We run a low speed wind tunnel and test how jet-borne aircraft models swallow their own hot exhaust near the ground. We need a remotely driven support that holds and moves the model and brings it hot air and suction.

1. Carry an 80 kg model, its centre of mass up to 200 mm below its mounting face and 200 mm ahead of the yaw axis, with 3 kN of jet lift, in wind up to 30 m/s.
2. Pitch ±20° at 1.2°/s; yaw ±180° and roll ±10° at 2.5°/s. Full roll at every height.
3. Wheel height from touching to 300 mm above the ground plane, model level. The model stays within 150 mm of the tunnel's middle. The wheels hang 273 mm below its mounting face.
4. Test section 2,743 mm high, 4,572 mm wide; ground plane 457 mm above the floor. Nothing on it within 2 m of the model's centre. The first 250 mm above the model at most 200 mm wide.
5. Two separately regulated hot supplies, for fore and aft nozzles: each 2.27 kg/s, 31 bar, 538 °C. Inlet air is drawn off at 0.3 bar suction through a 330 mm floor opening.
6. Model face: eight M12 at (±24, ±125) and (±24, ±160) mm, two 10 mm dowels at (0, ±230), a central 100 mm suction port, four 30 mm hot ports at (±26, ±70).
7. Air mains arrive over the ceiling and under the floor: 3 inch, eight M20 on a 168 mm circle. Floor and ceiling take M24 anchors. Electricity, 180 bar oil and compressed air are to hand; the control cabinet is ordered separately.
8. If power fails, every axis holds and the hot air shuts.
9. One unit. Our hoist lifts 1,000 kg.
10. Aim for €250,000 delivered.

The maker will be a general engineering firm that machines, casts through partners, fabricates, forms sheet and tube, moulds, prints and paints, with the usual gear, hydraulic, heat treatment and electronics suppliers.

---

## What hangs from what

Estimated masses, to be weighed: arm and boom 475 kg, yoke 65, head 220, strut with rotor 93. With an 80 kg model, 933 kg hangs on the height axis and 393 kg on the pitch axis. Jet lift of 3 kN relieves the height axis and never exceeds its 9.2 kN of weight.

The model must be reached from above, since the ground plane stays clear. From pitch axis to wheels the head measures 1,443 mm.

## Reaching over a clear ground plane

| Choice | Option | At the brief's limits | Result |
|---|---|---|---|
| Height | Telescopic mast over the model | Suction duct and two 538 °C lines must slide 300 mm | Rejected |
| | Arm swinging about a streamwise axis | Suction passes through one bearing | Chosen |
| Height drive | The wrists' worm set at the shoulder | 1.7 kN m against 12.3 needed | Rejected |
| | Hydraulic jack on a 1.1 m lever | 11.1 kN | Chosen |
| Hot air at yaw | Hoses twisted by 360° | Braided metal hose must not be twisted | Rejected |
| | Two-passage swivel | Six piston rings | Chosen |

A column from floor to ceiling carries the shoulder at mid height. The overhang, 458 kg at 2.5 m and 475 kg at about 1 m, makes 16 kN m; held at both ends, the column turns that into about 6 kN at floor and ceiling.

The arm is 1,330 mm long and swings from 22° to 46°. With the model level, the wheels touch the ground plane at 23.4° and rise to about 425 mm above it. At 22° they would be 30 mm too low, and the jack's limit switch lies lower still, so the controller must stop the arm at touching. Between 0 and 300 mm the boom shifts 180 mm sideways. With the column's foot 1,065 mm off the tunnel's middle, that is 90 mm each way. The roll axis also undoes the arm's swing, so it travels −25° to +19°.

Column, arm and boom are standard pipe with butt-weld elbows and a tee. A plate box would need its own suction duct inside; in the lower column and the boom the pipe is both structure and duct, which serves the price. Beside the arm a second pipe carries the suction. At its root the front boom, 273 × 6.5, carries about 8 kN m at 23 MPa. The 40 mm ring that joins it to the tee across a 150 mm step is the weaker section: 130 MPa, against a yield of 225.

## Lifting the arm

All 933 kg at the boom axis, 1.23 m out at the lowest position, gives 11.3 kN m; full roll and the model's offset add up to 1.0. The jack's lever is shortest there, 1.105 m. Its 40 mm bore and 25 mm rod leave 766 mm² on the pulling side: 13.8 kN at 180 bar, or 15.2 kN m. Lock valves hold it without pressure. They are not enough for people working under the arm: for that, a service stay is pinned by shackles between a second eye in the ceiling lug and one in the arm lug, and the oil is locked off. It is a lifting chain with a shortening hook, for the 0.70 to 1.14 m between the eyes, and a rigging screw that draws it taut. At the lowest position its lever is 1.01 m, so it takes 12.2 kN; all its parts are rated for 2 t, or 19.6 kN. It comes in its own box and is taken off before the arm is driven, so only its eyes are drawn.

The shoulder bearing is a crossed roller ring, 350 × 540 × 45. On its 445 mm roller circle, 16 kN m makes 4M/D = 144 kN, against 473 kN static.

## Three wrist axes with a duct through them

**Roll and yaw** use the same type of bearing, worm set, housing and motor, which saves drawings and set-ups. Motor to wheel: 0.64 N m × 100 × 0.94 × 66 × 0.44 = 1.7 kN m, at 2.7°/s. Roll needs at most 0.8 kN m for 393 kg taken at the model's face and tilted 10°, plus 0.16 for the model's offset at 90° of yaw. The roll bearing sees about 4 kN m: 70 kN against 173 static.

**Pitch.** At 20° nose up, 393 kg taken at the model's face gives 2.5 kN m, the model's offset 0.15 and wind about 0.6 (540 Pa × 1.4 on 1 m², 0.8 m below the axis): 3.2 kN m. Nose down, weight and jet lift add up to less than 2. A ball screw, 25 × 10, gives 21.8 kN. Its lever shrinks to 204 mm at that end, which leaves 4.4 kN m. A worm of the roll size would give 1.7.

Suction crosses the pitch axis through a ball-ended spigot in a bore with an O-ring. At 20° the seal line moves 101 × sin 20° = 35 mm along the ball, which extends 42 mm each way.

The cheeks' bores are 56 mm, 1 mm over the pitch bearing. Each trunnion goes in with its inner ring already pressed on at the bench, so no pressing force passes through the rollers.

## Hot air through a turning joint

The swivel's rotor is 210 mm across in a 212 mm bore. Fully hot in a cold housing it would grow about 2 mm (210 × 518 × 18·10⁻⁶) and use up the gap, so the air must be heated and cooled slowly. The heater's control must enforce this, at rates to be found by test, beginning with warm air. The housing hangs on three radial pins: it grows along them and stays on the axis.

Pressure puts 20 MPa into the housing at its 16 mm flat (3.1 × 212 / 2 / 16), and about 50 beside the two ports, which take 66 of its 112 mm height. ASME allows 304 at least 70 MPa at 538 °C, so the price aim speaks against a nickel alloy. Bending at the flat, the ports' corners and heat stress are not in that sum and must be worked out before release.

The rotor hangs by a neck 6 mm thick and 40 mm long. Uncooled, it would pass about 0.5 kW to the yaw bearing; suction inside and cooling air outside reduce that to an estimated 200 W. How warm the bearing then gets has to be calculated before the first hot run.

Beside the hub, each hot pipe runs lagged in a jacket, and only the jacket is welded to the frame. Fail-shut valves, two per supply, feed DN 25 hoses to two lagged trunk pipes on the arm. From there braided hoses cross roll and pitch. Roll turns their ends by 44° in all, and height those of the DN 25 hoses by 24°, which can twist them. Each needs a swivel joint at one end; only the DN 25 hoses, which cross a single axis, could have a loop proved to bend without twisting instead. Either may cost hot flow. Joints that stand 31 bar at 538 °C, their places and their loss of pressure have to be worked out.

## Pieces and how they are made

One machine cannot pay for tooling: cut, weld, then machine the seats.

| Family | Material | Process and what it asks |
|---|---|---|
| Column, hub, arm, boom, rings | S235 | Plate cut, pipe sawn, welded; bearing seats milled, where they occur on a weldment after welding |
| Lugs, levers, cheeks | S355 | Laser cut; pairs reamed or bored in line after welding |
| Roll, yaw and spindle hubs | S355 | Turned |
| Trunnions, pins | 42CrMo4 | Turned, hardened, ground |
| Hot pipes, strut | 304 | Sawn or bent; plates laser cut |
| Swivel rotor, housing | 304 | Turned from thick tube, milled |
| Worm housings, ball spigot | 6061 | Milled; turned |
| Head wraps | Glass fibre felt | Shaped over a form, cemented to frames |

Bearings, worm sets, ball screw, jack, gearboxes, motors, encoders, valves, bellows, hoses, pipe fittings, edge guards and the service stay are bought.

## Cables and hoses

Five cables and the cooling hose run side by side up the column, hang slack round the shoulder and follow the arm. Yaw cable and cooling hose loop under the boom. The model's instrument lead runs down the yaw axis and twists there. Three cables cross the boom ring about 10 mm off its edge, and the four service tubes pass the cross bar's at 6 mm. Shaken by the jets they could chafe there, so rubber guards are cemented over both edges. Each axis has an absolute encoder and two limit contacts.

## Erection and service

1. Anchor the column with its hub; hoist the arm on and screw it through the hub's back.
2. Fit spindle and hub cover, pin the jack, then build on the air manifold.
3. Pin the service stay, then build roll joint and yoke on the boom.
4. Build the head around the swivel, hang it on its trunnions and pin the pitch screw.
5. Cement on the edge guards, lay lines, unpin the stay, prove limits and pressure test; pin it again, then fit strut, model, fairings and wraps.

Shims on the worms take up wear. Unions let the head come off without cutting pipes, and the near front wrap unscrews from the instrument connections.

## Check

| Target | Verdict |
|---|---|
| 80 kg, 3 kN, 30 m/s | Drives meet it; position under load to be tested |
| Pitch, roll, yaw | Pitch ±20° and yaw ±180° met; roll ±10° at every height missed as long as the hot hoses twist; near the ground, pitch is limited by the model's own clearance |
| Speeds | Met at rated motor speed: pitch at least 1.9°/s, roll and yaw 2.7 |
| Height 0 to 300 mm | Missed as long as the DN 25 hoses twist, and the braided ones, which turn by the same 24° as roll keeps the model level; the travel itself is 0 to about 425 |
| Within 150 mm of the middle | Met with wings level: 90. Missed in roll: up to about 290 at 10°, since the roll axis runs 1.2 m above the model. A cure would be a driven cross slide between boom and roll joint, with a suction duct that follows it, to shift the model about 145 each way, if the jack can lift its weight too; may the limit apply with wings level only? |
| 2 m clear | Met: column 2.3 m away, nose down 20° |
| Slim for 250 mm | Met: 174 wide for 283 |
| 2.27 kg/s each way | To be tested: two 25 mm bores choke at 4.3 ideally; with losses, estimated 2.3, less what the hoses' swivel joints or loops cost; if that leaves under 2.27, hoses, branches and fittings need a wider bore |
| Suction, model face, mains, anchors | Model face, mains and anchors met: holes as in the brief. Suction has its 330 mm floor opening and at least a 98 mm bore; its loss of pressure can be worked out once the buyer names the flow |
| Power failure | Met by design: worms, brakes, lock valves, fail-shut valves; pitch, whose screw does not lock itself, puts 0.4 N m on a 1.3 N m brake; to be proved |
| 1,000 kg hoist | To be weighed: heaviest lift estimated under 690 |
| €250,000 | Not costed: parts and work must be priced before release; served by standard pipe, shared wrist drives and 304 |

Weak spots: how far the model settles under 80 kg is still to be measured. Hot flow has almost no margin.

Open points, none of them in the model that follows:

- Holding up release: untwisted hot hoses and their flow, the swivel housing's stresses, the price, and the buyer's answers on sideways travel in roll and on suction flow.
- Due before the first hot run: the yaw bearing's temperature, by calculation.
- Due before the first run at full heat: the heating and cooling rates.

design.py (build123d, millimetres) builds the pieces and their assembly, and ends with product, the parts list, where each made piece names the folder of its shop programs. Its other words: bodies: what moves as one, the first standing still; joins: how the copies of a body hold; joints: a tree, each at 0 in the pose drawn; loops: pins that close a linkage; couples: gears, screws, belts and cables; cables: drawn only; order: each copy with the way it comes from, and how far; show: about six seconds of the product at work; stands: false if it is held, hung or bolted down; mounted: what a wall, door or bench holds; yearly: how many are made in a year; spec: the ratings, loads, sizes and flows of such a product; drives: what moves each axis; tools: tool points with their payload; unit: two parts of one bought reducer or screw. Part 1 of 5:

FILE: design.py
"""Wind tunnel model support manipulator: height, roll, pitch and yaw, with hot air and suction led to the model."""
import math
from collections import namedtuple
from functools import cache

from build123d import *


# The wind blows along +y. A station (_S) is a distance upstream of the origin, which lies under the shoulder axis.


def sin(a):
    return math.sin(math.radians(a))


def cos(a):
    return math.cos(math.radians(a))


def tan(a):
    return math.tan(math.radians(a))


def polar(r, a):
    return (r * cos(a), r * sin(a))


def bolt_circle(d, n, start=0):
    return [polar(d / 2, start + 360 * k / n) for k in range(n)]


def corners(x, y):
    return [(x, y), (-x, y), (-x, -y), (x, -y)]


def frame(at, z, x):
    return Plane(Vector(at), x_dir=x, z_dir=z).location


def top(z):
    return Plane.XY.offset(z)


def under(z):
    return Plane((0, 0, z), x_dir=(1, 0, 0), z_dir=(0, 0, -1))


# A set of holes: the face they enter, their places on it, size, depth, kind, whether they break out, pitch, counterbore.
Holes = namedtuple("Holes", "on at d depth kind through pitch sink", defaults=(True, None, None))
COARSE = {3: 0.5, 4: 0.7, 5: 0.8, 6: 1, 8: 1.25, 10: 1.5, 12: 1.75, 20: 2.5}
CLEAR = {3: 3.4, 4: 4.5, 5: 5.5, 6: 6.6, 8: 9, 10: 11, 12: 13.5, 20: 22, 24: 26}
TAP_RUNOUT = 3  # pitches of core hole under a blind thread
REAM_STOCK, REAM_RUNOUT = 0.3, 1.5
DRILL_POINT = 118


def drilled(on, at, d, depth, through=True, sink=None):
    return Holes(on, at, d, depth, "drill", through, None, sink)


def tapped(on, at, m, depth, through=False, pitch=None):
    return Holes(on, at, m, depth, "tap", through, pitch or COARSE[m])


def reamed(on, at, d, depth, through=False):
    return Holes(on, at, d, depth, "ream", through)


def tooling(t, at):
    """Holes by which a plate is screwed to the mill's table"""
    return drilled(top(t), at, CLEAR[6], t)


CENTRE = [(0, 0)]
FLIP = Rot(0, 180, 0)
LEAD_IN = 0.5
PRESS, JOURNAL = 0.04, 0.016  # oversize of a turned pin in a reamed hole, and of a ground journal in a bearing (m5)
DOWEL_GRIP, DOWEL_SLIP = 0.02, 0.03  # a dowel's tight hole is this much under, its loose one this much over
PILOT, PILOT_PLAY, SPIGOT_PLAY = 3, 0.1, 0.05  # height and clearance of the spigots and recesses that centre the large bearings; clearance of the other spigots
SKIM = 1  # taken off a seat after welding
RELIEF = 2  # room beside the ring that a plate must not touch

# ---------------------------------------------------------------- axes and pose
TUNNEL_H = 2743
SHOULDER_Z = TUNNEL_H / 2
ARM_R, ARM_POSE = 1330, 37
PITCH_POSE = 6.5
PITCH_TRAVEL, ROLL_TRAVEL, YAW_TRAVEL = 20, 10, 180
HEIGHT_RANGE = (-15, 9)
ROLL_RANGE = (HEIGHT_RANGE[0] - ROLL_TRAVEL, HEIGHT_RANGE[1] + ROLL_TRAVEL)  # the whole travel at every height: the roll drive also undoes the arm's swing
BOOM_X, BOOM_Z = -ARM_R * cos(ARM_POSE), SHOULDER_Z + ARM_R * sin(ARM_POSE)

# ---------------------------------------------------------------- pipe sizes (outside, wall): ASME B36.10 and B36.19, rounded to stock
COLUMN_PIPE = (355.6, 9.5)
BOOM_PIPE = (324, 6.5)
FRONT_BOOM_PIPE = (273, 6.5)
ARM_PIPE = (219, 12.5)
SUCTION_PIPE = (219, 6.5)
CHAMBER_PIPE = (140, 6.5)
FEED_TUBE = (140, 3)
STRUT_PIPE = (108, 4)
SUPPLY_PIPE = (88.9, 5.5)
TRUNK_PIPE = (60.3, 4)
HOT_PIPE = (42.4, 4)
HEAD_HOT_PIPE = (45, 2.5)  # seamless tube, EN 10216-5
STRUT_HOT_PIPE = (35, 2.5)
JACKET_TUBE = (254, 1.5)
RISER_TUBE = (219, 1.5)
SUCTION_BORE = SUCTION_PIPE[0] - 2 * SUCTION_PIPE[1]

# ---------------------------------------------------------------- column
COLUMN_Y, COLUMN_X, COLUMN_LEAN = 85, 100, 7  # the two tubes aim at x = COLUMN_X on the shoulder's level
END_PLATE_D, END_PLATE_T = 510, 20
ANCHORS = bolt_circle(440, 16, 11.25)
COLUMN_BORE = 330
DECK_Z, DECK_T, DECK_X = 240, 20, (-135, 268)
COLUMN_H = SHOULDER_Z - DECK_Z - END_PLATE_T
COLUMN_L = COLUMN_H / cos(COLUMN_LEAN)
FOOT_X = COLUMN_X - (SHOULDER_Z - END_PLATE_T) * tan(COLUMN_LEAN)
DECK_HOLE_X = COLUMN_X - DECK_Z * tan(COLUMN_LEAN)
BASE_TONGUE = (260, 420)  # carries the connector box
BASE_BOX, BASE_BOX_Y, BASE_BOX_FOOT = (190, 110, 100), -340, 8
BASE_BOX_SCREWS = corners(110, 40)
EARTH_AT, EARTH_LUG = (-100, -255), (24, 1.5, 4)  # the frame's earth; lug: long, thick, height of the wire
EARTH_WASHER = (8.4, 15, 0.8)
BASE_HOLES = [tapped(top(END_PLATE_T), [*((x, BASE_BOX_Y + y) for x, y in BASE_BOX_SCREWS), EARTH_AT], 8, END_PLATE_T, True)]
CEILING_TONGUE = (240, 500)
CEILING_ANCHORS = [(x, -350) for x in (-75, 75)]
CEILING_WAYS, CEILING_WAY_D = [(30, -300), (-45, -305), (-46, -468), (-88, -464)], 20  # the jack's oil and switch leads

# ---------------------------------------------------------------- hub
HUB_D, HUB_SHELL = 560, (550, 5)
HUB_CORNER = (275, 245)  # the plates are squared off under the column
HUB_FRONT_S, HUB_FRONT_T, HUB_FRONT_BORE = 110, 30, 280
HUB_REAR_S, HUB_REAR_T, HUB_REAR_BORE = -300, 15, 420
HUB_L = HUB_FRONT_S - HUB_REAR_S - HUB_REAR_T
HUB_MID_S = HUB_FRONT_S - HUB_L / 2
HUB_SHELL_ANGLE = 120
HUB_SIDE_X, HUB_SIDE_T = 252, 10
HUB_COVER_D, HUB_COVER_T, GASKET_T = 476, 10, 2
HUB_COVER_SCREWS = bolt_circle(448, 8, 22.5)
HUB_REAR_HOLES = [tapped(top(HUB_REAR_T), HUB_COVER_SCREWS, 10, HUB_REAR_T, True)]
REAR_DRUM, REAR_DRUM_L = (550, 3), 400
DRUM_RING_T, DRUM_RING_BORE = 10, 520
DRUM_RING_S = HUB_REAR_S - REAR_DRUM_L - DRUM_RING_T

# Crossed roller bearings: bore, outside, width, rollers' circle, roller, inner and outer bolt circles, screws, thread
Slew = namedtuple("Slew", "bore d b pitch roller inner outer n m")
SHOULDER_RING = Slew(350, 540, 45, 445, 20, 385, 505, 16, 12)
WRIST_RING = Slew(160, 295, 35, 227.5, 14, 184, 270, 12, 10)
SINK = {10: (17.5, 11), 12: (20, 13)}
SHOULDER_INNER, SHOULDER_OUTER = (bolt_circle(d, SHOULDER_RING.n) for d in (SHOULDER_RING.inner, SHOULDER_RING.outer))
WRIST_INNER, WRIST_OUTER = (bolt_circle(d, WRIST_RING.n, 15) for d in (WRIST_RING.inner, WRIST_RING.outer))
SHOULDER_S = HUB_FRONT_S + HUB_FRONT_T - PILOT
SHOULDER_RECESS, WRIST_RECESS = SHOULDER_RING.d + PILOT_PLAY, WRIST_RING.d + PILOT_PLAY
HUB_SPIGOT_D, HUB_SEAT_D = SHOULDER_RING.bore - PILOT_PLAY, 422
HUB_FRONT_TOOLING = tooling(HUB_FRONT_T, bolt_circle(314, 4, 45))
HUB_FRONT_HOLES = [drilled(top(HUB_FRONT_T), SHOULDER_INNER, CLEAR[12], HUB_FRONT_T)]

# ---------------------------------------------------------------- hot air manifold behind the hub
MANIFOLD_S = -800
CHAMBERS = corners(352, 92)
CHAMBER_S, CHAMBER_L, CHAMBER_CAP_T = -930, 170, 20  # flat heads: 41 MPa at 31 bar
# Beside the hub the air runs in a lagged pipe, and only its jacket, at about 85 C, is welded to the frame
FEED_Z, FEED_L, FEED_GAP, FEED_OUT, FEED_DISC_T = CHAMBER_L + CHAMBER_CAP_T, 840, 8, 10, 6
FEED_JACKET_L = FEED_L - FEED_GAP - FEED_OUT - 2 * FEED_DISC_T
FEED_SLOT = (HOT_PIPE[0] + 10, HOT_PIPE[0] + 0.6)  # the pipe is anchored in front; here it slides 7 aft and 3 outward as it and the valves grow
CRADLE_Y, SLIP = 175, 0.3  # SLIP: of a cut hole round the pipe that is welded into it
VALVE_X, VALVE_STUB = (32, 205, 291), (48, 5)  # inlet end, stem, outlet end
VALVE_PORT = 48.25
VALVE_BONNET = [(0, -58), (34, -58), (34, -48), (50, -30), (50, 30), (34, 48), (34, 70), (48, 70), (48, 92), (22, 92), (16, 200), (30, 200), (30, 212), (7, 212), (7, 335),
                (78, 335), (88, 345), (88, 357), (80, 360), (80, 420), (50, 440), (42, 500), (26, 505), (26, 610), (14, 635), (0, 635)]
VALVE_YOKE = [(22, 205), (34, 205), (48, 270), (48, 340), (36, 340), (36, 272)]
VALVE_YOKE_W = 24
SUPPLY_END, SUPPLY_CAP_T = 40, 15  # the capped ends, above and below the shoulder's level
SUPPLY_RISE, SUPPLY_BEND, SUPPLY_R, SUPPLY_TOWARD = 440, 25, 270, 258
SUPPLY_BEND_Z = SHOULDER_Z + SUPPLY_END + SUPPLY_RISE + SUPPLY_R * sin(SUPPLY_BEND)
SUPPLY_RUN = (TUNNEL_H - SUPPLY_BEND_Z) / cos(SUPPLY_BEND)  # from the bend to the ceiling
SUPPLY_SLANT = round(SUPPLY_RUN + 150, -1)  # it ends in a flange over the ceiling
SUPPLY_PATH = [SUPPLY_RISE, (SUPPLY_BEND, SUPPLY_R), SUPPLY_SLANT]
SUPPLY_FLANGE_D, SUPPLY_FLANGE_T, SUPPLY_CIRCLE = 210, 30, 168
SUPPLY_FLANGE_HOLES = [drilled(top(SUPPLY_FLANGE_T), bolt_circle(SUPPLY_CIRCLE, 8, 22.5), CLEAR[20], SUPPLY_FLANGE_T)]  # ASME B16.5, 3 inch, class 600 bolt circle
LOWER_SUPPLY_L = SHOULDER_Z - SUPPLY_END - SUPPLY_FLANGE_T
RISER_JACKET_L, RISER_DISC_T, RISER_DISC_D = SUPPLY_SLANT - 90, 6, 223
RISER_WAY, RISER_WAY_D = Vector(-FOOT_X, -MANIFOLD_S - COLUMN_Y) + Vector(polar(SUPPLY_R * (1 - cos(SUPPLY_BEND)) + SUPPLY_RUN * sin(SUPPLY_BEND), SUPPLY_TOWARD)), 280  # the ceiling plate's notch


def port_face(pipe):
    return Plane((pipe[0] / 2, 0, 0), x_dir=(0, 1, 0), z_dir=(1, 0, 0))


UPPER_SUPPLY_HOLES = [drilled(port_face(SUPPLY_PIPE), [(0, CHAMBERS[0][1] - SUPPLY_END)], VALVE_PORT, SUPPLY_PIPE[0])]
LOWER_SUPPLY_HOLES = UPPER_SUPPLY_HOLES
CHAMBER_HOLES = [drilled(port_face(CHAMBER_PIPE), [(0, MANIFOLD_S - CHAMBER_S)], VALVE_PORT, 20)]
LINE_D, LINE_BORE, LINE_FITTING_L = 33, 25, 36

# ---------------------------------------------------------------- arm: x across it, y along it, z upstream
ARM_DISC_S, ARM_DISC_T = SHOULDER_S + SHOULDER_RING.b - PILOT, 25
ARM_DISC_RELIEF = (330, 468)
SPIDER = (280, 60, 24)  # suction windows, boss, spokes
ARM_DISC_TOOLING = tooling(ARM_DISC_T, bolt_circle(304, 3, 90))
# The height encoder's spindle stands in a turned hub, which is screwed to the spider's boss from the hub's back, and runs in a bush in the cover
SPINDLE_SEAT, SPINDLE_SEAT_D = ARM_DISC_T - SKIM, SPIDER[1] + 2
SPINDLE_SPIGOT, SPINDLE_FLANGE, SPINDLE_BOSS, SPINDLE_GRIP = (20, 15), (56, 8), (20, 30), 0.03
SPINDLE_SCREWS = bolt_circle(42, 3, 90)
SPINDLE_PILOT = reamed(top(SPINDLE_SEAT), CENTRE, SPINDLE_SPIGOT[0], SPINDLE_SEAT, True)
SPINDLE_HUB_HOLES = [drilled(top(SPINDLE_FLANGE[1]), SPINDLE_SCREWS, CLEAR[6], SPINDLE_FLANGE[1])]
ARM_DISC_HOLES = [tapped(top(ARM_DISC_T), SHOULDER_OUTER, 12, ARM_DISC_T, True), tapped(top(ARM_DISC_T), SPINDLE_SCREWS, 6, ARM_DISC_T, True)]
ARM_S = 355
ARM_DRUM_S = ARM_DISC_S + ARM_DISC_T
ARM_DRUM_L, ARM_DRUM_ANGLE = 2 * (ARM_S - ARM_DRUM_S), 293
FRONT_DISC_S, FRONT_DISC_T = ARM_DRUM_S + ARM_DRUM_L, 10
ROOT_R, ROOT_W, ROOT_T, VENT_D = 225, 298, 20, 20
ARM_FLANGE_R, ARM_FLANGE_D, ARM_FLANGE_T, ARM_FLANGE_EAR = 965, 344, 20, (90, 290)
ARM_TUBE_L = ARM_FLANGE_R - ROOT_R
ELBOW_R, TEE_RUN, TEE_OUTLET = 305, 254, 229  # ASME B16.9: 12 inch short radius, 8 inch long radius, 12 x 8 tee
BOOM_STEP = 150  # elbow and tee lie this much further out than the roll axis
REAR_BOOM_R = ARM_R + BOOM_STEP
BOOM_STUB_L = REAR_BOOM_R - ELBOW_R - ARM_FLANGE_R - ARM_FLANGE_T
TEE_S = ARM_S + ELBOW_R + TEE_RUN
BOOM_RING_S, BOOM_RING_D = TEE_S + TEE_RUN, 370
BOOM_RING_T, BOOM_RING_FOOT, BOOM_RING_BORES = 40, 310, (250, 300)  # it carries the head's 8 kN m across the step at 130 MPa
BOOM_RING_FLARE = math.degrees(math.asin((BOOM_RING_D - BOOM_RING_FOOT) / 2 / BOOM_STEP))
EDGE_GUARD, RING_GUARD = (3, 10), (12, 36)  # rubber: thick, depth of its lips; on the boom ring: from, angle
FRONT_BOOM_S, FRONT_BOOM_L = BOOM_RING_S + BOOM_RING_T, 750
FLANGE_NECK_L = 80  # welded to the boom flange before that is machined
COLLAR_D, COLLAR_T = 244, 20
SUCTION_NECK_L = 180
BEND_ANGLE, BEND_R = 15, 610  # ASME B16.9: 8 inch 3D bend
BEND_LEG = BEND_R * tan(BEND_ANGLE / 2)
SUCTION_SPLAY = math.degrees(math.asin((TEE_OUTLET + SUCTION_NECK_L + COLLAR_T + BEND_LEG) * sin(BEND_ANGLE) / REAR_BOOM_R))
SUCTION_L = REAR_BOOM_R * sin(BEND_ANGLE - SUCTION_SPLAY) / sin(BEND_ANGLE) - BEND_LEG - ELBOW_R
SUCTION_STUB_L = TEE_S - ELBOW_R - FRONT_DISC_S - FRONT_DISC_T

# ---------------------------------------------------------------- height jack
JACK_TOP = (-40, 2675)  # x, z
JACK_EYE = (215, 1190)  # across and along the arm
JACK_TUBE, JACK_BORE, JACK_ROD, JACK_STROKE, JACK_CLOSED = 50, 40, 25, 500, 688
JACK_FORK, JACK_NECK, JACK_BARREL = (44, 42, 21), 42, 600  # fork: high, wide, slot
JACK_PORTS, JACK_BOSS = (66, 585), (22, 35)  # the piston reaches a switch 2 to 3 past each end of the height range
PIN_D, PIN_PLAY, BUSH = 20, 0.05, (20, 25, 20)
LUG_T, LUG_R = 20, 32
CLIP_GROOVE, CLIP_T = (19, 1.3), 1.2  # DIN 471
JACK_PIN_HEAD, JACK_PIN_SEAT, JACK_PIN_TAPER, JACK_PIN_GRIP, JACK_PIN_L = (30, 6), 9, 0.5, JACK_FORK[1] + 0.5, 48
ARM_LUG = [(BOOM_PIPE[0] / 2, ARM_FLANGE_R + ARM_FLANGE_T), (ARM_FLANGE_EAR[1] - 10, ARM_FLANGE_R + ARM_FLANGE_T), (JACK_EYE[0] + 8, 1130), (JACK_EYE[0] + 8, JACK_EYE[1]), (BOOM_PIPE[0] / 2 + 30, 1205), (BOOM_PIPE[0] / 2, 1150)]
TOP_LUG_H = TUNNEL_H - END_PLATE_T - JACK_TOP[1]
TOP_LUG = [(-60, TOP_LUG_H), (-12, 8), (12, -8), (38, -8), (38, -34), (48, -44), (80, -44), (90, -34), (90, TOP_LUG_H)]
STAY_EYES = [(64, -18), (225, 1045)]  # for the service stay's shackles, in the ceiling lug and in the arm lug
JACK_LUG_R = 26
CEILING_LUG_HOLES, ARM_LUG_HOLES = ([reamed(top(LUG_T), [eye], BUSH[1], LUG_T, True), drilled(top(LUG_T), [stay], CLEAR[20], LUG_T)] for eye, stay in zip(((0, 0), JACK_EYE), STAY_EYES))

# ---------------------------------------------------------------- wrapped hot line on the arm
JACKET_CORNER, JACKET_TILT = (320, 1110, 640), 5
JACKET_R, JACKET_L, JACKET_DISC_D, JACKET_DISC_T, JACKET_LEG_W = 254, 600, 260, 6, 120
JACKET_END = JACKET_R + 2 * JACKET_DISC_T + JACKET_L
TRUNKS, TRUNK_OUT = [(58, 0), (-58, 0)], 14
TRUNK_GROWTH = 10  # room beside the bend for the leg that is anchored at the boom hanger
TRUNK_LEG = JACKET_END + TRUNK_OUT - JACKET_R
TRUNK_PATH = [TRUNK_LEG, (90, JACKET_R), TRUNK_LEG]
ARM_SADDLE = ((-JACKET_CORNER[0] + (JACKET_R + JACKET_DISC_T / 2) * sin(JACKET_TILT)) / cos(JACKET_TILT), JACKET_CORNER[2] - ARM_S)
BOOM_SADDLE = tuple(Vector(-JACKET_CORNER[0], ARM_R - JACKET_CORNER[1]).rotate(Axis.Z, JACKET_TILT))[:2]
HOSE_D, HOSE_COLLAR, NECK_R, NECK_TURN = 62, (70, 36), 76, 105
NECK_RISE, NECK_SPLAY = (2, 108), (0, 22)
BRANCH_BODY, BRANCH_L, BRANCH_SIDE, BRANCH_TURN = 50, 85, (55, 28), (145, 180)  # side inlet: how far out, where along

# ---------------------------------------------------------------- worm drive of roll and yaw: z along the wheel's axis, from the middle of its teeth
# A matched duplex set: a ground worm and a throated bronze rim. Its lead angle of 4.8 degrees locks it; the flanks bear 370 MPa at the rated torque, of 520 (DIN 3996).
# The shims shift the worm along its axis to set the backlash, 0.035 degrees, and to take up wear.
MODULE, TEETH, WORM_D, PRESSURE_ANGLE, BACKLASH = 4, 66, 48, 20, 0.08
WORM_LEAD = math.pi * MODULE  # both flanks are drawn with the mean lead
WHEEL_D = MODULE * TEETH
WORM_Y = -(WHEEL_D + WORM_D) / 2
WHEEL_W, WHEEL_OUTSIDE, RIM_BORE = 32, 274, 184
WHEEL_FLANGE, WHEEL_HUB, WHEEL_BORE = (232, 20), 200, 110
DRIVE_GAP, BEARING_PLATE_T, BEARING_PLATE_BORE = 76, 30, 244
RING_Z = DRIVE_GAP / 2 + BEARING_PLATE_T - PILOT  # where the bearing and the wheel's hub meet
WHEEL_BACK = -WHEEL_W / 2
RIM_CIRCLE, ROTOR_CIRCLE = 212, 136  # each joint has a spigot, eight M10, and a dowel in a radial slot
RIM_SCREWS, RIM_DOWEL = bolt_circle(RIM_CIRCLE, 8, 22.5), [(RIM_CIRCLE / 2, 0)]
ROTOR_SCREWS, ROTOR_DOWEL = bolt_circle(ROTOR_CIRCLE, 8, 22.5), [(ROTOR_CIRCLE / 2, 0)]
ROTOR_SPIGOT = 118  # on the cool hub, so that the rotor's recess grows away from it
FLAG_R, ROLL_FLAG = 111, 90
ROLL_SWITCHES = (ROLL_FLAG + ROLL_RANGE[0] - 5, ROLL_FLAG + ROLL_RANGE[1] + 5)
FLAG_HOLE = tapped(under(WHEEL_BACK), [polar(FLAG_R, -ROLL_FLAG)], 8, 15)
RIM_HOLES = [drilled(under(WHEEL_BACK), RIM_SCREWS, CLEAR[10], WHEEL_W, sink=SINK[10]), FLAG_HOLE]
WHEEL_HUB_HOLES = [tapped(top(RING_Z), WRIST_INNER, 10, 22), tapped(under(-WHEEL_BACK), RIM_SCREWS, 10, WHEEL_FLANGE[1], True)]
RIM_DOWEL_HOLE = reamed(top(WHEEL_FLANGE[1] - WHEEL_BACK), RIM_DOWEL, 10 - DOWEL_GRIP, WHEEL_FLANGE[1], True)
ROTOR_SCREW_HOLES = drilled(top(RING_Z + PILOT), ROTOR_SCREWS, CLEAR[10], RING_Z + PILOT - WHEEL_BACK, sink=SINK[10])
RIM_SLOT, HUB_SLOT = (13, 10 + DOWEL_SLIP, 17), (15, 12 + DOWEL_SLIP, 17)  # long, wide, deep
WORM_TIP, WORM_ROOT, WORM_THREAD = WORM_D + 2 * MODULE, WORM_D - 2.5 * MODULE, 35
WORM_GROOVE = WORM_LEAD / 2 - (WORM_D - WORM_ROOT) * tan(PRESSURE_ANGLE)
WORM_NECK, WORM_SHOULDER, WORM_JOURNAL, WORM_SEAL_D, WORM_SEAL_END = 37, 72, 90, 25, 108
DRIVE_D, DRIVE_END, SPINDLE_D, WORM_TAIL = 18, 150, 10, 135
KEY, KEY_DEPTH, KEY_AT = (6, 28), 3.5, 18  # DIN 6885; KEY_AT from the gearbox's face
# Taper roller bearings: bore, outside, width, cone, cup, roller, rollers, race angle, roller angle, apex, apex to roller
Taper = namedtuple("Taper", "bore d t b c roller n angle lean apex s")
WORM_BEARING = Taper(30, 62, 17.25, 16, 14, 7.5, 16, 13.856, 11.927, -100.123, 111.295)  # 30206
SCREW_BEARING = Taper(20, 47, 15.25, 14, 12, 6.3, 14, 13.134, 11.067, -77.809, 87.262)  # 30204
PITCH_BEARING = Taper(30, 55, 17, 17, 13, 5.9, 19, 15.996, 14.064, -76.837, 87.448)  # 32006
CUP_Z = WORM_SHOULDER + WORM_BEARING.t
CASE_L, CASE_Y, CASE_TUNNEL, CASE_SEAT, CASE_WINDOW = 200, (-56, 38), 60, 26, (148, 42, 22, 7)  # window: long, wide, deep, corner
CASE_SCREWS, CASE_DOWELS = [(x, -43.5) for x in (-88, -30, 30, 88)], [(x, -43.5) for x in (-60, 60)]
UNIT_SCREWS, UNIT_FLANGE, UNIT_FLANGE_T, UNIT_PILOT = corners(29, 29), 76, 10, 47  # shared by gearbox and encoder
SHIM = 1  # nominal: the taper roller bearings are set by the choice of shims
WORM_SHIM, TRUNNION_SHIM = (50, 61.9, 3 * SHIM), (30.1, 42, SHIM)
CAP_T, CAP_CORNER, CAP_SPIGOT, SEAL_W = 12, 4, CASE_L / 2 - CUP_Z - WORM_SHIM[2], 7
CAP_Z = CASE_L / 2 + CAP_T
CASE_ENDS = [Plane((k * CASE_L / 2, 0, 0), x_dir=(0, 1, 0), z_dir=(k, 0, 0)) for k in (1, -1)]
CASE_HOLES = [drilled(top(DRIVE_GAP / 2), CASE_SCREWS, CLEAR[10], DRIVE_GAP), reamed(top(DRIVE_GAP / 2), CASE_DOWELS, 10 - DOWEL_GRIP, DRIVE_GAP, True),
              *(tapped(end, UNIT_SCREWS, 6, 15) for end in CASE_ENDS)]
CASE_BACK = Plane((0, CASE_Y[0], 0), x_dir=(1, 0, 0), z_dir=(0, -1, 0))
GREASE_HOLES = [tapped(CASE_BACK, CENTRE, 6, 8), drilled(CASE_BACK, CENTRE, 4, -CASE_Y[0] - CASE_TUNNEL / 2 + 1)]
CAP_HOLES = [drilled(top(CAP_T), UNIT_SCREWS, CLEAR[6], CAP_T)]
GEARBOX, MOTOR_FLANGE, MOTOR_SCREWS = (68, 110), (62, 8), bolt_circle(70, 4)
GEARBOX_RATIOS = (100, 100, 64)  # roll, yaw, pitch
MOTOR_BODY, MOTOR_SOCKET = [(58, 95), (56, 130), (52, 155)], (26, 170)  # diameter and end of winding, brake and encoder
ENCODER_BODY, ENCODER_SOCKET = (58, 48), (14, 60)
CAM_BODY, CAM_GLAND, CAM_GLANDS = (68, 100), (14, 112), bolt_circle(40, 3)  # the yaw axis's geared cam switch, with its encoder inside
POST_D, POSTS = 24, [polar(160, a) for a in (-20, 35, 90, 145, 200)]
DRIVE_SCREWS = [(x, WORM_Y + y) for x, y in CASE_SCREWS]
DRIVE_DOWELS = [(x, WORM_Y + y) for x, y in CASE_DOWELS]
DRIVE_APRON = (CASE_L, -WORM_Y - CASE_Y[0])  # the part of a plate that the worm housing lies on
BEARING_PLATE_TOOLING = tooling(BEARING_PLATE_T, [polar(163, a) for a in (8, 62, 118, 172)])
BEARING_PLATE_HOLES = [tapped(top(BEARING_PLATE_T), WRIST_OUTER + DRIVE_SCREWS, 10, BEARING_PLATE_T, True), tapped(top(BEARING_PLATE_T), POSTS, 12, BEARING_PLATE_T, True)]
END_RING_BLANK, END_RING_BOSS = 25, 224  # boom flange and third ring: their seat is skimmed round this boss
END_RING_T = END_RING_BLANK - SKIM
END_RING_HOLES = [drilled(top(END_RING_BLANK), POSTS, CLEAR[12], END_RING_BLANK), drilled(top(END_RING_BLANK), DRIVE_SCREWS, CLEAR[10], END_RING_BLANK)]
# The worm housing is dowelled to the plates on both sides, and so holds the end ring on the bearing's axis
BEARING_PLATE_DOWELS, END_RING_DOWELS = (reamed(top(t), DRIVE_DOWELS, 10 + DOWEL_SLIP, t, True) for t in (BEARING_PLATE_T, END_RING_T))
SWITCH_D, SWITCH_L, SWITCH_THREAD, SWITCH_H, SWITCH_GAP = 8, 36, 33, 16.5, 1  # the gap is set by the thread and kept by a nut
SWITCH_TIP_R, SWITCH_NUT = FLAG_R + 6.5 + SWITCH_GAP, (13, 4)  # the flag is the head of an M8 screw
TAB, TAB_T, TAB_R = (20, 26), 6, 141
GUARD, GUARD_ANGLE, GUARD_W, GUARD_HOLE = (281, 1.5), 292, DRIVE_GAP - 1, 10
GUARD_START = 90 - GUARD_ANGLE / 2
TAB_HOLES = [tapped(top(TAB_T), [(0, SWITCH_H)], SWITCH_D, TAB_T, True, 1)]
SLEEVE_FLANGE, SLEEVE_D, SLEEVE_BORE, SLEEVE_L, SLEEVE_GROOVE = (150, 8), 109, 98, 75, (103.6, 62, 67.3)
SLEEVE_CIRCLE, SLEEVE_PILOT, SLEEVE_RING = 132, 104, (102, 4)
SLEEVE_SCREWS = bolt_circle(SLEEVE_CIRCLE, 4, 45)
SLEEVE_HOLES = [drilled(under(0), SLEEVE_SCREWS, 7, SLEEVE_FLANGE[1])]  # the roll sleeve is centred by its spigot, the yaw sleeve by the hub's bore before it is screwed down

# ---------------------------------------------------------------- roll joint and yoke
ROLL_D = 350
BOOM_FLANGE_S = FRONT_BOOM_S + FRONT_BOOM_L + FLANGE_NECK_L
ROLL_S = BOOM_FLANGE_S + END_RING_T + DRIVE_GAP / 2
ROLL_LEAD_R = 167
BOOM_FLANGE_TOOLING = tooling(END_RING_BLANK, bolt_circle(SLEEVE_CIRCLE, 4))
BOOM_FLANGE_HOLES = END_RING_HOLES + [tapped(top(END_RING_BLANK), SLEEVE_SCREWS, 6, 14), drilled(top(END_RING_BLANK), [polar(ROLL_LEAD_R, a) for a in ROLL_SWITCHES], CLEAR[6], END_RING_BLANK)]
BAR_X, BAR_Y, BAR_T = (-195, 420), (-222, -158), 10
BAR_SCREWS = [(x, -174) for x in (-60, 60)]
ROLL_PLATE_HOLES = BEARING_PLATE_HOLES + [tapped(top(BEARING_PLATE_T), BAR_SCREWS, 8, 18)]
BULKHEAD, BULKHEAD_AT = (104, 45, 25), (338, -228)
BULKHEAD_SCREWS, SERVICE_D, SERVICE_PITCH = [(x, 13) for x in (-24, 24)], 12, 24
SERVICE_X = [(k - 1.5) * SERVICE_PITCH for k in range(4)]
BAR_HOLES = [tapped(top(BAR_T), [(BULKHEAD_AT[0] + x, BULKHEAD_AT[1] + y) for x, y in BULKHEAD_SCREWS], 6, BAR_T, True)]
BULKHEAD_HOLES = [drilled(top(BULKHEAD[2]), BULKHEAD_SCREWS, CLEAR[6], BULKHEAD[2]),
                  drilled(Plane((0, BULKHEAD[1] / 2, BULKHEAD[2] / 2), x_dir=(1, 0, 0), z_dir=(0, 1, 0)), [(x, 0) for x in SERVICE_X], 12.5, BULKHEAD[1])]
YOKE_T, YOKE_BORE, YOKE_SEAT_D = 30, 104, 214
YOKE_S = ROLL_S + RING_Z + WRIST_RING.b - PILOT + YOKE_T  # its front face
YOKE_REACH = 150
PITCH_S = YOKE_S + YOKE_REACH
BALL_D, BALL_HALF, BALL_NECK, BALL_BORE, BALL_FOOT, BALL_PILOT = 202.4, 42, 156, 140, 36, 4
BALL_SCREWS = bolt_circle(122, 6)
BALL_HOLES = [drilled(under(0), BALL_SCREWS, CLEAR[6], BALL_FOOT)]
YOKE_TOOLING = tooling(YOKE_T, bolt_circle(132, 6, 30))
YOKE_HOLES = [drilled(top(YOKE_T), WRIST_INNER, CLEAR[10], YOKE_T), tapped(under(0), BALL_SCREWS, 6, 16)]
CHEEK_X, CHEEK_T, CHEEK_R, CHEEK_BORE = 138, 20, 70, PITCH_BEARING.d + 1  # the bore passes the trunnion with its bearing cone on
CHEEK_SWITCHES = [(59.5, -55), (59.5, 55)]  # the gimbal block's edge covers one at 21.6 degrees of pitch
CHEEK_HOLES = [tapped(top(CHEEK_T), UNIT_SCREWS, 6, CHEEK_T, True), tapped(top(CHEEK_T), CHEEK_SWITCHES, SWITCH_D, CHEEK_T, True, 1)]
GIMBAL, GIMBAL_Z, GIMBAL_BORE, GIMBAL_GROOVE = (270, 250), (-35, 55), 203, (209, 5.3)
GIMBAL_RING, GIMBAL_SEAT, GIMBAL_RELIEF = (202, 4), 16, (46, 3)
GIMBAL_SIDES = [Plane((k * GIMBAL[0] / 2, 0, 0), x_dir=(0, 1, 0), z_dir=(k, 0, 0)) for k in (1, -1)]
GIMBAL_TOOLING = drilled(top(GIMBAL_Z[1]), corners(105, 98), CLEAR[8], GIMBAL_Z[1] - GIMBAL_Z[0])
BOND_GAP = 0.03  # for the retaining compound that holds and seals the encoder's spindle
GIMBAL_HOLES = [reamed(GIMBAL_SIDES[1], CENTRE, SPINDLE_D, GIMBAL[0] / 2 - GIMBAL_BORE / 2 + 1, True)]
PITCH_CUP_X = GIMBAL[0] / 2 - GIMBAL_SEAT
TRUNNION_FLANGE, TRUNNION_D, TRUNNION_BORE = (100, 12), CHEEK_BORE - 0.03, 12
TRUNNION_BODY = CHEEK_X + CHEEK_T - PITCH_CUP_X - PITCH_BEARING.t - SHIM
TRUNNION_NOSE = TRUNNION_BODY + SHIM + PITCH_BEARING.b - 1
TRUNNION_HOLES = [drilled(top(TRUNNION_FLANGE[1]), UNIT_SCREWS, CLEAR[6], TRUNNION_FLANGE[1])]
PITCH_SPINDLE_X, PITCH_SPINDLE_L = 104, 90
SHOULDER_SPINDLE_L, SPINDLE_BUSH = 530, (SPINDLE_D + 0.03, 14, HUB_COVER_T)
HUB_COVER_HOLES = [tapped(top(HUB_COVER_T), UNIT_SCREWS, 6, HUB_COVER_T, True), reamed(top(HUB_COVER_T), CENTRE, SPINDLE_BUSH[1], HUB_COVER_T, True)]

# ---------------------------------------------------------------- pitch screw: pins as (aft of the pitch axis, above it)
LEVER_PIN, SCREW_PIN = (0, 225), (200, 222)
SCREW_W = 100
LEVER_X = SCREW_W / 2 + 1
LEVER = [(-GIMBAL_Z[1] + 5, GIMBAL[1] / 2), (-GIMBAL_Z[0] - 5, GIMBAL[1] / 2), (LUG_R - 2, LEVER_PIN[1]), (2 - LUG_R, LEVER_PIN[1])]
YOKE_BACK = YOKE_REACH + YOKE_T - PILOT - RELIEF
SCREW_LUG = [(YOKE_REACH, 95), (YOKE_REACH - 34, 95), (YOKE_REACH - 34, 205), (SCREW_PIN[0] - 35, SCREW_PIN[1] + LUG_R - 2), (SCREW_PIN[0], SCREW_PIN[1] + LUG_R - 2),
             (SCREW_PIN[0], 146), (YOKE_BACK, 146), (YOKE_BACK, 170), (YOKE_REACH, 170)]
PIVOT_FLANGE, PIVOT_SCREWS = (54, 6), [(-20, 0), (20, 0)]
PIVOT_L = LUG_T + BUSH[2] - 1
PIVOT_HOLES = [drilled(top(PIVOT_FLANGE[1]), PIVOT_SCREWS, CLEAR[6], PIVOT_FLANGE[1])]


def lug_holes(pin):
    return [reamed(top(LUG_T), [pin], PIN_D, LUG_T, True), tapped(top(LUG_T), [(pin[0] + x, pin[1] + y) for x, y in PIVOT_SCREWS], 6, LUG_T, True)]


LEVER_HOLES, SCREW_LUG_HOLES = lug_holes(LEVER_PIN), lug_holes(SCREW_PIN)
SCREW_CASE, SCREW_WEB = (SCREW_W, 76, 60), (41, 5, 11)  # web between the cups: bore, from, to
SCREW_SIDES = [Plane((k * SCREW_W / 2, 0, 0), x_dir=(0, 1, 0), z_dir=(k, 0, 0)) for k in (1, -1)]
SCREW_CASE_HOLES = [tapped(under(-SCREW_CASE[2] / 2), UNIT_SCREWS, 6, 17)]
SCREW_D, SCREW_LEAD, SCREW_THREAD, LOCK_NUT = 25, 10, 300, (32, 10)
SCREW_SHOULDER = SCREW_WEB[2] + SCREW_BEARING.t
LOCK_NUT_Z = SCREW_WEB[1] - SCREW_BEARING.t
BALL_NUT, BALL_NUT_FLANGE = (40, 85), (62, 12, 48)
BALL_NUT_SCREWS = [polar(25.5, a) for a in (45, 90, 135, 225, 270, 315)]
NUT_BLOCK = (SCREW_W, 70, 44)
NUT_BLOCK_HOLES = [tapped(top(NUT_BLOCK[2] / 2), BALL_NUT_SCREWS, 6, 15)]

# ---------------------------------------------------------------- head: z up its axis from the pitch axis's level, y aft
HEAD_ELBOW_R = 203  # ASME B16.9: 8 inch short radius
HEAD_OFFSET = GIMBAL_Z[1] + HEAD_ELBOW_R
UPPER_RING_Z, UPPER_RING_T, CAGE_D, UPPER_RING_BORE = -400, 25, 480, 190
HEAD_STUB_L = -HEAD_ELBOW_R - UPPER_RING_Z - UPPER_RING_T
HEAD_STUB_HOLES = [tapped(port_face(SUCTION_PIPE), [(0, 70)], 16, 9, True, 1.5)]
RING_TAIL = [(122, 0), (122, 450), (98, 600), (45, 675)]
TAIL_WAY, TAIL_WAY_D = (40, 590), 28  # cooling air
ROD_CIRCLE, ROD_M, TALL_ROD, SHORT_ROD, NUT_H = 400, 20, 700, 320, 18
TALL_RODS, SHORT_RODS = [polar(ROD_CIRCLE / 2, a) for a in (0, 180, 240, 300)], [polar(ROD_CIRCLE / 2, a) for a in (60, 120)]
STANCHION, STANCHION_L, STANCHION_TOP, RING_EAR_W = (-130, -415), 440, 10, 66
YAW_Z = -698
LOWER_RING_Z = YAW_Z + DRIVE_GAP / 2 + BEARING_PLATE_T  # its top
LOWER_RING_HOLES = BEARING_PLATE_HOLES + [tapped(top(BEARING_PLATE_T), bolt_circle(ROD_CIRCLE, 6, 30), ROD_M, BEARING_PLATE_T, True)]
ROD_FOOT = LOWER_RING_Z - BEARING_PLATE_T + 2
SPACER_T, DUCT_COVER_T = 2, 10
DUCT_COVER_Z = YAW_Z + RING_Z + WRIST_RING.b + SPACER_T
DUCT_COVER_HOLES = [tapped(top(DUCT_COVER_T), SLEEVE_SCREWS, 6, DUCT_COVER_T, True)]
BELLOWS_L, BELLOWS_D, BELLOWS_WAVES, BELLOWS_END = UPPER_RING_Z - DUCT_COVER_Z - DUCT_COVER_T, (188, 216), 10, 16
THIRD_RING_D, THIRD_RING_BORE = 380, 166
THIRD_RING_Z = YAW_Z - DRIVE_GAP / 2 - END_RING_T  # its underside
HEAT_SHIELD = (THIRD_RING_BORE, 260, 6)
# Cooling air blows through the third ring on to the rotor's neck, and leaves over the swivel housing with what the top rings let by
AIR_AZIMUTH, AIR_WAY_D, AIR_TAIL = 190, 12, (16, 1.5, 10, 38)  # hose tail: thread, pitch, its length, height
AIR_FACE = Plane((*polar(THIRD_RING_D / 2, AIR_AZIMUTH), END_RING_BLANK / 2), x_dir=(0, 0, 1), z_dir=(*polar(1, AIR_AZIMUTH), 0))
THIRD_RING_TOOLING = tooling(END_RING_BLANK, bolt_circle(194, 4, 45))
THIRD_RING_HOLES = END_RING_HOLES + [drilled(AIR_FACE, CENTRE, AIR_WAY_D, (THIRD_RING_D - THIRD_RING_BORE) / 2 + 1), tapped(AIR_FACE, CENTRE, AIR_TAIL[0], 13, pitch=AIR_TAIL[1])]

# ---------------------------------------------------------------- hot air swivel: z up from the rotor's foot
# The rotor hangs from the yaw hub by a thin neck, which the suction cools inside and the cooling air outside: about 200 W reach the hub.
ROTOR_D, ROTOR_BORE, ROTOR_L, ROTOR_BODY = 210, 100, 170, 114
ROTOR_NECK, ROTOR_FILLET, ROTOR_FLANGE = 112, 3, (160, 16)
STRUT_Z = YAW_Z + WHEEL_BACK - ROTOR_L  # the rotor's seat on the strut
AIR_GROOVES = [(85, 168, 29), (36, 185, 41)]  # fore and aft nozzles' air: middle, floor, width; the fore passages run down behind the aft groove
# Two piston rings share each groove. They float in it, and their spring and the pressure behind them hold them against the bore at any heat.
RING_GROOVES, RING_GROOVE, PISTON_RING = (8.5, 63.5, 106.5), (197, 6.1), (7, 3)  # floor, width; ring: wall, height
RING_LAP = (12, 0.3, 0.05)  # the ring's lapped joint: long, gap at each tip, gap between the tongues
# Two passages lead down from each air groove; a flat in the groove's floor lays them open to their middles
HOT_BORE, HOT_X, HOT_Y = 30, 26, 70
STRUT_HOT = [(x, y) for y in (-HOT_Y, HOT_Y) for x in (-HOT_X, HOT_X)]
AIR_FLAT_DEPTH = ROTOR_D / 2 - HOT_Y
AIR_FLATS = [(Plane((0, k * ROTOR_D / 2, z), x_dir=(1, 0, 0), z_dir=(0, k, 0)), width) for k, (z, floor, width) in zip((-1, 1), AIR_GROOVES)]
STRUT_SCREWS, STRUT_DOWELS = [polar(75, a + q) for q in (0, 180) for a in (-42, -18, 18, 42)], [(68, 0), (-68, 0)]
ROTOR_HOLES = [tapped(top(ROTOR_L), ROTOR_SCREWS, 10, ROTOR_FLANGE[1], True), tapped(under(0), STRUT_SCREWS, 12, 24),
               *(drilled(under(0), [(x, k * HOT_Y) for x in (-HOT_X, HOT_X)], HOT_BORE, z + width / 2 - 1, False) for k, (z, floor, width) in zip((1, -1), AIR_GROOVES))]
ROTOR_DOWEL_HOLES = [reamed(top(ROTOR_L), [(0, -ROTOR_CIRCLE / 2)], 12 - DOWEL_GRIP, ROTOR_FLANGE[1], True), reamed(under(0), STRUT_DOWELS, 10 - DOWEL_GRIP, 19)]
# The housing goes on from below, 1 clear of the rotor all round. It hangs on three radial pins, along which it grows without leaving the axis.
SWIVEL_D, SWIVEL_BORE, SWIVEL_L, SWIVEL_FLAT, SWIVEL_LEAD, ROTOR_GAP = 256, 212, 112, 122, (3, 15), 3  # lead-in: long, degrees
SWIVEL_Z = STRUT_Z + ROTOR_GAP
SWIVEL_PORTS, SWIVEL_PORT = (82, 27), (40, 33, 14)  # above the housing's foot; wide, high, corner: they stay 2 clear of the piston rings
SWIVEL_PIN, SWIVEL_PIN_R, SWIVEL_PIN_AZIMUTHS = (12, 50), 117, (-90, 30, 150)
SWIVEL_LUG_R, SWIVEL_LUG_W, SWIVEL_LUG_H, SET_SCREW = 134, 40, THIRD_RING_Z - SWIVEL_Z - SWIVEL_L / 2, (6, 12)
SWIVEL_LUG_END = Plane((0, -SWIVEL_LUG_W / 2, LUG_T / 2), x_dir=(1, 0, 0), z_dir=(0, -1, 0))
SWIVEL_LUG_HOLES = [reamed(top(LUG_T), CENTRE, SWIVEL_PIN[0] + DOWEL_SLIP, LUG_T, True), tapped(SWIVEL_LUG_END, CENTRE, SET_SCREW[0], (SWIVEL_LUG_W - SWIVEL_PIN[0]) / 2 + 1, True)]
# Each hot pipe is welded to its port flange and its union on the bench, and screwed on
PORT_FLANGE, PORT_SCREWS, PORT_SOCKET = (76, 54, 16), corners(30, 16), (HEAD_HOT_PIPE[0] + 2 * SLIP, 6)
PORT_BORE = HEAD_HOT_PIPE[0] - 2 * HEAD_HOT_PIPE[1]
PORT_SEAL, FLANGE_SEAL = (32, 40, 3), (41, 48, 3)  # the graphite rings are drawn as pressed, a fifth lower than they are sold
PORT_FLANGE_HOLES = [drilled(top(PORT_FLANGE[2]), PORT_SCREWS, CLEAR[8], PORT_FLANGE[2])]
# The pipes lean forward as they rise past the lower ring, which keeps the hose ends clear of the cross bar with the nose down
HOT_AZIMUTH, HOT_R, HOT_LEAN, HOT_BEND_R, HOT_TOP = 82.5, (245, 330), 8, 90, UPPER_RING_Z + UPPER_RING_T + 4
SWIVEL_FACE = port_face((2 * SWIVEL_FLAT,))
SWIVEL_THREADS = tapped(SWIVEL_FACE, [(x, z + y) for z in SWIVEL_PORTS for x, y in PORT_SCREWS], 8, 11)
SWIVEL_PORT_DEPTH = SWIVEL_FLAT - SWIVEL_BORE / 2 + 3
SWIVEL_HOLES = [drilled(Plane((*polar(SWIVEL_D / 2, a - HOT_AZIMUTH), SWIVEL_L / 2), x_dir=(0, 0, 1), z_dir=(*polar(1, a - HOT_AZIMUTH), 0)), CENTRE, SWIVEL_PIN[0] + 0.2, 14, False) for a in SWIVEL_PIN_AZIMUTHS]
HOSE_END_R, HOSE_END_BEND, HOSE_END_TURN, HOSE_TAIL = 45, 50, (-35, -25), 43  # the tail passes through the upper ring
UNION_NUT, UNION_END, UNION_THREAD = (60, 26), 20, (52, 2, 18)  # nut: across flats, high; weld end; thread, pitch, length
UNION_L = UNION_END + UNION_NUT[1]
HOT_START = SWIVEL_FLAT + PORT_FLANGE[2] - PORT_SOCKET[1]
HOT_SETBACK, HOT_RISES = HOT_BEND_R * tan(45 + HOT_LEAN / 2), [HOT_TOP - SWIVEL_Z - z for z in SWIVEL_PORTS]

HOT_PATHS = [[r + rise * tan(HOT_LEAN) - HOT_SETBACK - HOT_START, (90 + HOT_LEAN, HOT_BEND_R), rise / cos(HOT_LEAN) - HOT_SETBACK - HOSE_TAIL - UNION_L] for r, rise in zip(HOT_R, HOT_RISES)]
HOT_RISERS = [polar(r + (HOT_TOP - UPPER_RING_Z - UPPER_RING_T / 2) * tan(HOT_LEAN), HOT_AZIMUTH) for r in HOT_R]

# ---------------------------------------------------------------- strut
STRUT_H, STRUT_PLATE_T, STRUT_SEAT_D = 283, 20, SWIVEL_D + 6
STRUT_SEAT = STRUT_PLATE_T - SKIM
STRUT_TOP_Z = STRUT_H - STRUT_SEAT
STRUT_PIPE_L = STRUT_TOP_Z - STRUT_PLATE_T
STRUT_NOSE, STRUT_NOSE_R, STRUT_HALF, STRUT_FLAT, STRUT_TAIL = -422, 8, 85, 65, (22, 620)
STRUT_FOOT_Y = 480
FAIRING_T, FAIRING_BEND_R, FAIRING_K = 2, 4, 0.43
FAIRING_NOTCH = (70, 200)  # the trailing edge leaves its full length and reaches the short one so far down
NOSE_ANGLE = math.degrees(math.atan2(STRUT_HALF, -STRUT_FLAT - STRUT_NOSE) - math.asin(STRUT_NOSE_R / math.hypot(STRUT_HALF, STRUT_FLAT + STRUT_NOSE)))
TAIL_ANGLE = math.degrees(math.atan2(STRUT_HALF - STRUT_TAIL[0], STRUT_TAIL[1] - STRUT_FLAT))
NOSE_FLANK = math.sqrt(STRUT_HALF**2 + (STRUT_FLAT + STRUT_NOSE) ** 2 - STRUT_NOSE_R**2)
TAIL_FLANK, FOOT_FLANK = ((y - STRUT_FLAT) / cos(TAIL_ANGLE) for y in (STRUT_TAIL[1], STRUT_FOOT_Y))
NOSE_SCREWS, TAIL_SCREWS = (50, 160, 270), (60, 210, 360)  # along each flank from its bend


def flank(side, aft):
    """A side face of the strut: x along it from its bend, z outward."""
    a, way = (TAIL_ANGLE, 1) if aft else (NOSE_ANGLE, -1)
    return Plane((side * STRUT_HALF, way * STRUT_FLAT, STRUT_PLATE_T / 2), x_dir=(-side * sin(a), way * cos(a), 0), z_dir=(side * cos(a), way * sin(a), 0))


STRUT_EDGE_HOLES = [tapped(flank(side, aft), [(s, 0) for s in (TAIL_SCREWS if aft else NOSE_SCREWS)], 5, 10) for side in (1, -1) for aft in (False, True)]
MODEL_SCREWS, MODEL_GRIP = corners(24, 125) + corners(24, 160), 30
MODEL_DOWELS = [(0, -230), (0, 230)]
# The hot pipes are welded all round to the top plate before the duct is set on it, and the duct from inside its bore.
# They slide in the foot, since they grow 2.2 more than the duct; graphite rings seal both ends
MODEL_SHIM, MODEL_SHIM_T = (104, 500), 3
PIPE_SEAT = 3.5
PIPE_SEAL = (STRUT_HOT_PIPE[0], 43, PIPE_SEAT + MODEL_SHIM_T)
TOP_PORTS = drilled(top(STRUT_PLATE_T), STRUT_HOT, HOT_BORE, STRUT_PLATE_T, sink=(PORT_SEAL[1], SKIM + PORT_SEAL[2]))
FOOT_PORTS = drilled(under(0), STRUT_HOT, STRUT_HOT_PIPE[0] + 0.5, STRUT_PLATE_T, sink=(PIPE_SEAL[1], PIPE_SEAT))
STRUT_DOWEL_HOLE, STRUT_SLOT = reamed(top(STRUT_SEAT), STRUT_DOWELS[:1], 10 + DOWEL_SLIP, 13), (13, 10 + DOWEL_SLIP, 14)  # the second dowel slides as the rotor grows
MODEL_DOWEL_HOLES = reamed(under(0), MODEL_DOWELS, 10 - DOWEL_GRIP, STRUT_PLATE_T, True)
STRUT_FOOT_TOOLING = tooling(STRUT_PLATE_T, [(0, -300), (0, 300)])
STRUT_TOP_HOLES = [drilled(top(STRUT_PLATE_T), STRUT_SCREWS, CLEAR[12], STRUT_PLATE_T), TOP_PORTS, *STRUT_EDGE_HOLES]
STRUT_TOP_TOOLING = tooling(STRUT_PLATE_T, [(0, -300), (0, 300), (0, 540)])
STRUT_FOOT_HOLES = [drilled(top(STRUT_PLATE_T), STRUT_SCREWS, CLEAR[12], STRUT_PLATE_T), FOOT_PORTS, tapped(top(STRUT_PLATE_T), MODEL_SCREWS, 12, STRUT_PLATE_T, True),
                    *STRUT_EDGE_HOLES]  # the first set lets a driver reach the strut's screws
MODEL_Z = STRUT_Z - STRUT_H - MODEL_SHIM_T

# ---------------------------------------------------------------- wraps: rows of (distance down, from, to, depth) of their inner faces
WRAP_T, WRAP_PAST = 6, 14
FRONT_WRAP_Z, FRONT_WRAP_L, FRONT_WRAP_LEAN = -245, 627, 0.3
FRONT_WRAP = [(-12, -508, -378, 58), (185, -548, -290, 72), (355, -558, -266, 74), (505, -556, -266, 74), (639, -440, -290, 46)]
SPINE_T, SPINE_RIM, SPINE_GRIP = 6, 22, (-185, 45)
# The near half is cemented to a frame of its own, and unscrews to uncover the tube box
WRAP_FRAME_T, WRAP_SCREW_OUT = 3, 14
WRAP_SCREWS = [(y, FRONT_WRAP_Z - down) for down, y0, y1, deep in FRONT_WRAP[1:4] for y in (y0 - WRAP_SCREW_OUT, y1 + WRAP_SCREW_OUT)]
SPINE_HOLES = [tapped(top(SPINE_T), WRAP_SCREWS, 5, SPINE_T, True)]
SHELF, SHELF_T, SHELF_Y, SHELF_Z = (92, 170), 6, -425, -660
SHELF_SCREWS = corners(30, 74)
SHELF_HOLES = [tapped(top(SHELF_T), SHELF_SCREWS, 5, SHELF_T, True)]
TUBE_BOX, TUBE_BOX_PORTS, UMBILICAL_PORT = (96, 124, 190), [(-26, -37), (0, 0), (26, -37)], (10, 40)
CONDUIT_D, CONDUIT_X, CONDUIT_Y = 36, (-38, 0, 38), -440
CONDUIT_CLAMP_Z, CONDUIT_CLAMP_T, CONDUIT_SLOT = -110, 6, (2 * CONDUIT_X[-1] + CONDUIT_D + 5, CONDUIT_D + 5)
AFT_WRAP_Y, AFT_WRAP_Z, AFT_WRAP_L, AFT_FRAME_T = 250, UPPER_RING_Z - 2, 470, 4
AFT_WRAP = [(-12, -112, 112, 418), (200, -112, 112, 405), (360, -111, 111, 392), (482, -97, 97, 335)]
AFT_FRAME, AFT_FRAME_BRIDGE = (122, 88), (-275, -315)  # the bridge lies low, where the hot pipes stand behind it

# ---------------------------------------------------------------- boxes on the boom's far side
SADDLE_T, SADDLE_W, SADDLE_X = 12, 110, 150
BOX_SCREWS = corners(70, 38)
SADDLE_HOLES = [tapped(Plane((0, SADDLE_X, SADDLE_T / 2), x_dir=(1, 0, 0), z_dir=(0, 1, 0)), [(x, 0) for x in (-BOX_SCREWS[0][1], BOX_SCREWS[0][1])], 6, 12)]
JUNCTION_S, SCANNER_S, SCANNER = 1780, 1400, (116, 170, 110)
JUNCTION, JUNCTION_WALL, JUNCTION_FLOOR, JUNCTION_CORNER = (180, 120, 50), 8, 8, 14
LID_T, LID_SCREWS = 3, corners(83.5, 53.5)
BOARD, BOARD_T, BOARD_SCREWS, BOARD_HOLE, BOARD_SPACER = (150, 64), 1.6, corners(70.5, 27), 3.2, 18
BOARD_PEGS = [(x, 29.6) for x in (-9.9, 9.9)]  # of the trunk's socket, JST PUD
GLAND_X, GLAND_Z = [(k - 2) * 28 for k in range(5)], 32
JUNCTION_WALLS = [Plane((0, k * JUNCTION[1] / 2, GLAND_Z), x_dir=(1, 0, 0), z_dir=(0, k, 0)) for k in (1, -1)]
JUNCTION_HOLES = [drilled(top(JUNCTION_FLOOR), BOX_SCREWS, CLEAR[6], JUNCTION_FLOOR), tapped(top(JUNCTION_FLOOR), BOARD_SCREWS, 3, JUNCTION_FLOOR, True), tapped(top(JUNCTION[2]), LID_SCREWS, 4, 9),
                  *(tapped(wall, [(x, 0) for x in GLAND_X], 12, JUNCTION_WALL, True, 1.5) for wall in JUNCTION_WALLS)]

# ---------------------------------------------------------------- the six cables that run side by side from the connector box to the boom
LANES, LANE_D = [0, 29, 52, 69, 83, 93], [26, 26, 14, 14, 7, 7]
CABLE_CLAMP = (-20, 105, 40, 30)  # from, to, high, long

# ---------------------------------------------------------------- the aircraft model, z up from its mounting face: rows of (y, half width, bottom, top)
FUSELAGE = [(-765, 27, -88, -32), (-600, 53, -125, -8), (-435, 72, -150, -2), (-270, 100, -163, 4), (-105, 107, -167, 5), (60, 108, -168, 5), (225, 106, -167, 5), (390, 99, -164, -2), (555, 86, -156, -32), (720, 62, -140, -92)]
NOSE_TIP, CANOPY = (-865, -66), (-455, -8, 48, 175, 62)  # canopy: y, z, half width, half length, height
WING = [(70, -125, 490, -52, 30), (500, 232, 397, -156, 9)]  # x, leading edge, trailing edge, z, thickness
CANARD = [(70, -430, -140, -14, 14), (300, -100, -22, -50, 6)]
INLET = (66, -535, -300, -62, 44, 56)  # x, lip, end, z, half width, half height
NOZZLES, NOZZLE_Z, NOZZLE = (-77, 77), -135, (56, 118)
MODEL_PORT_LEAN = 8  # the hot ports slant inward, between the inlet ducts
STRAKE = [(-596, -208), (-540, -125), (-173, -150), (-173, -226)]
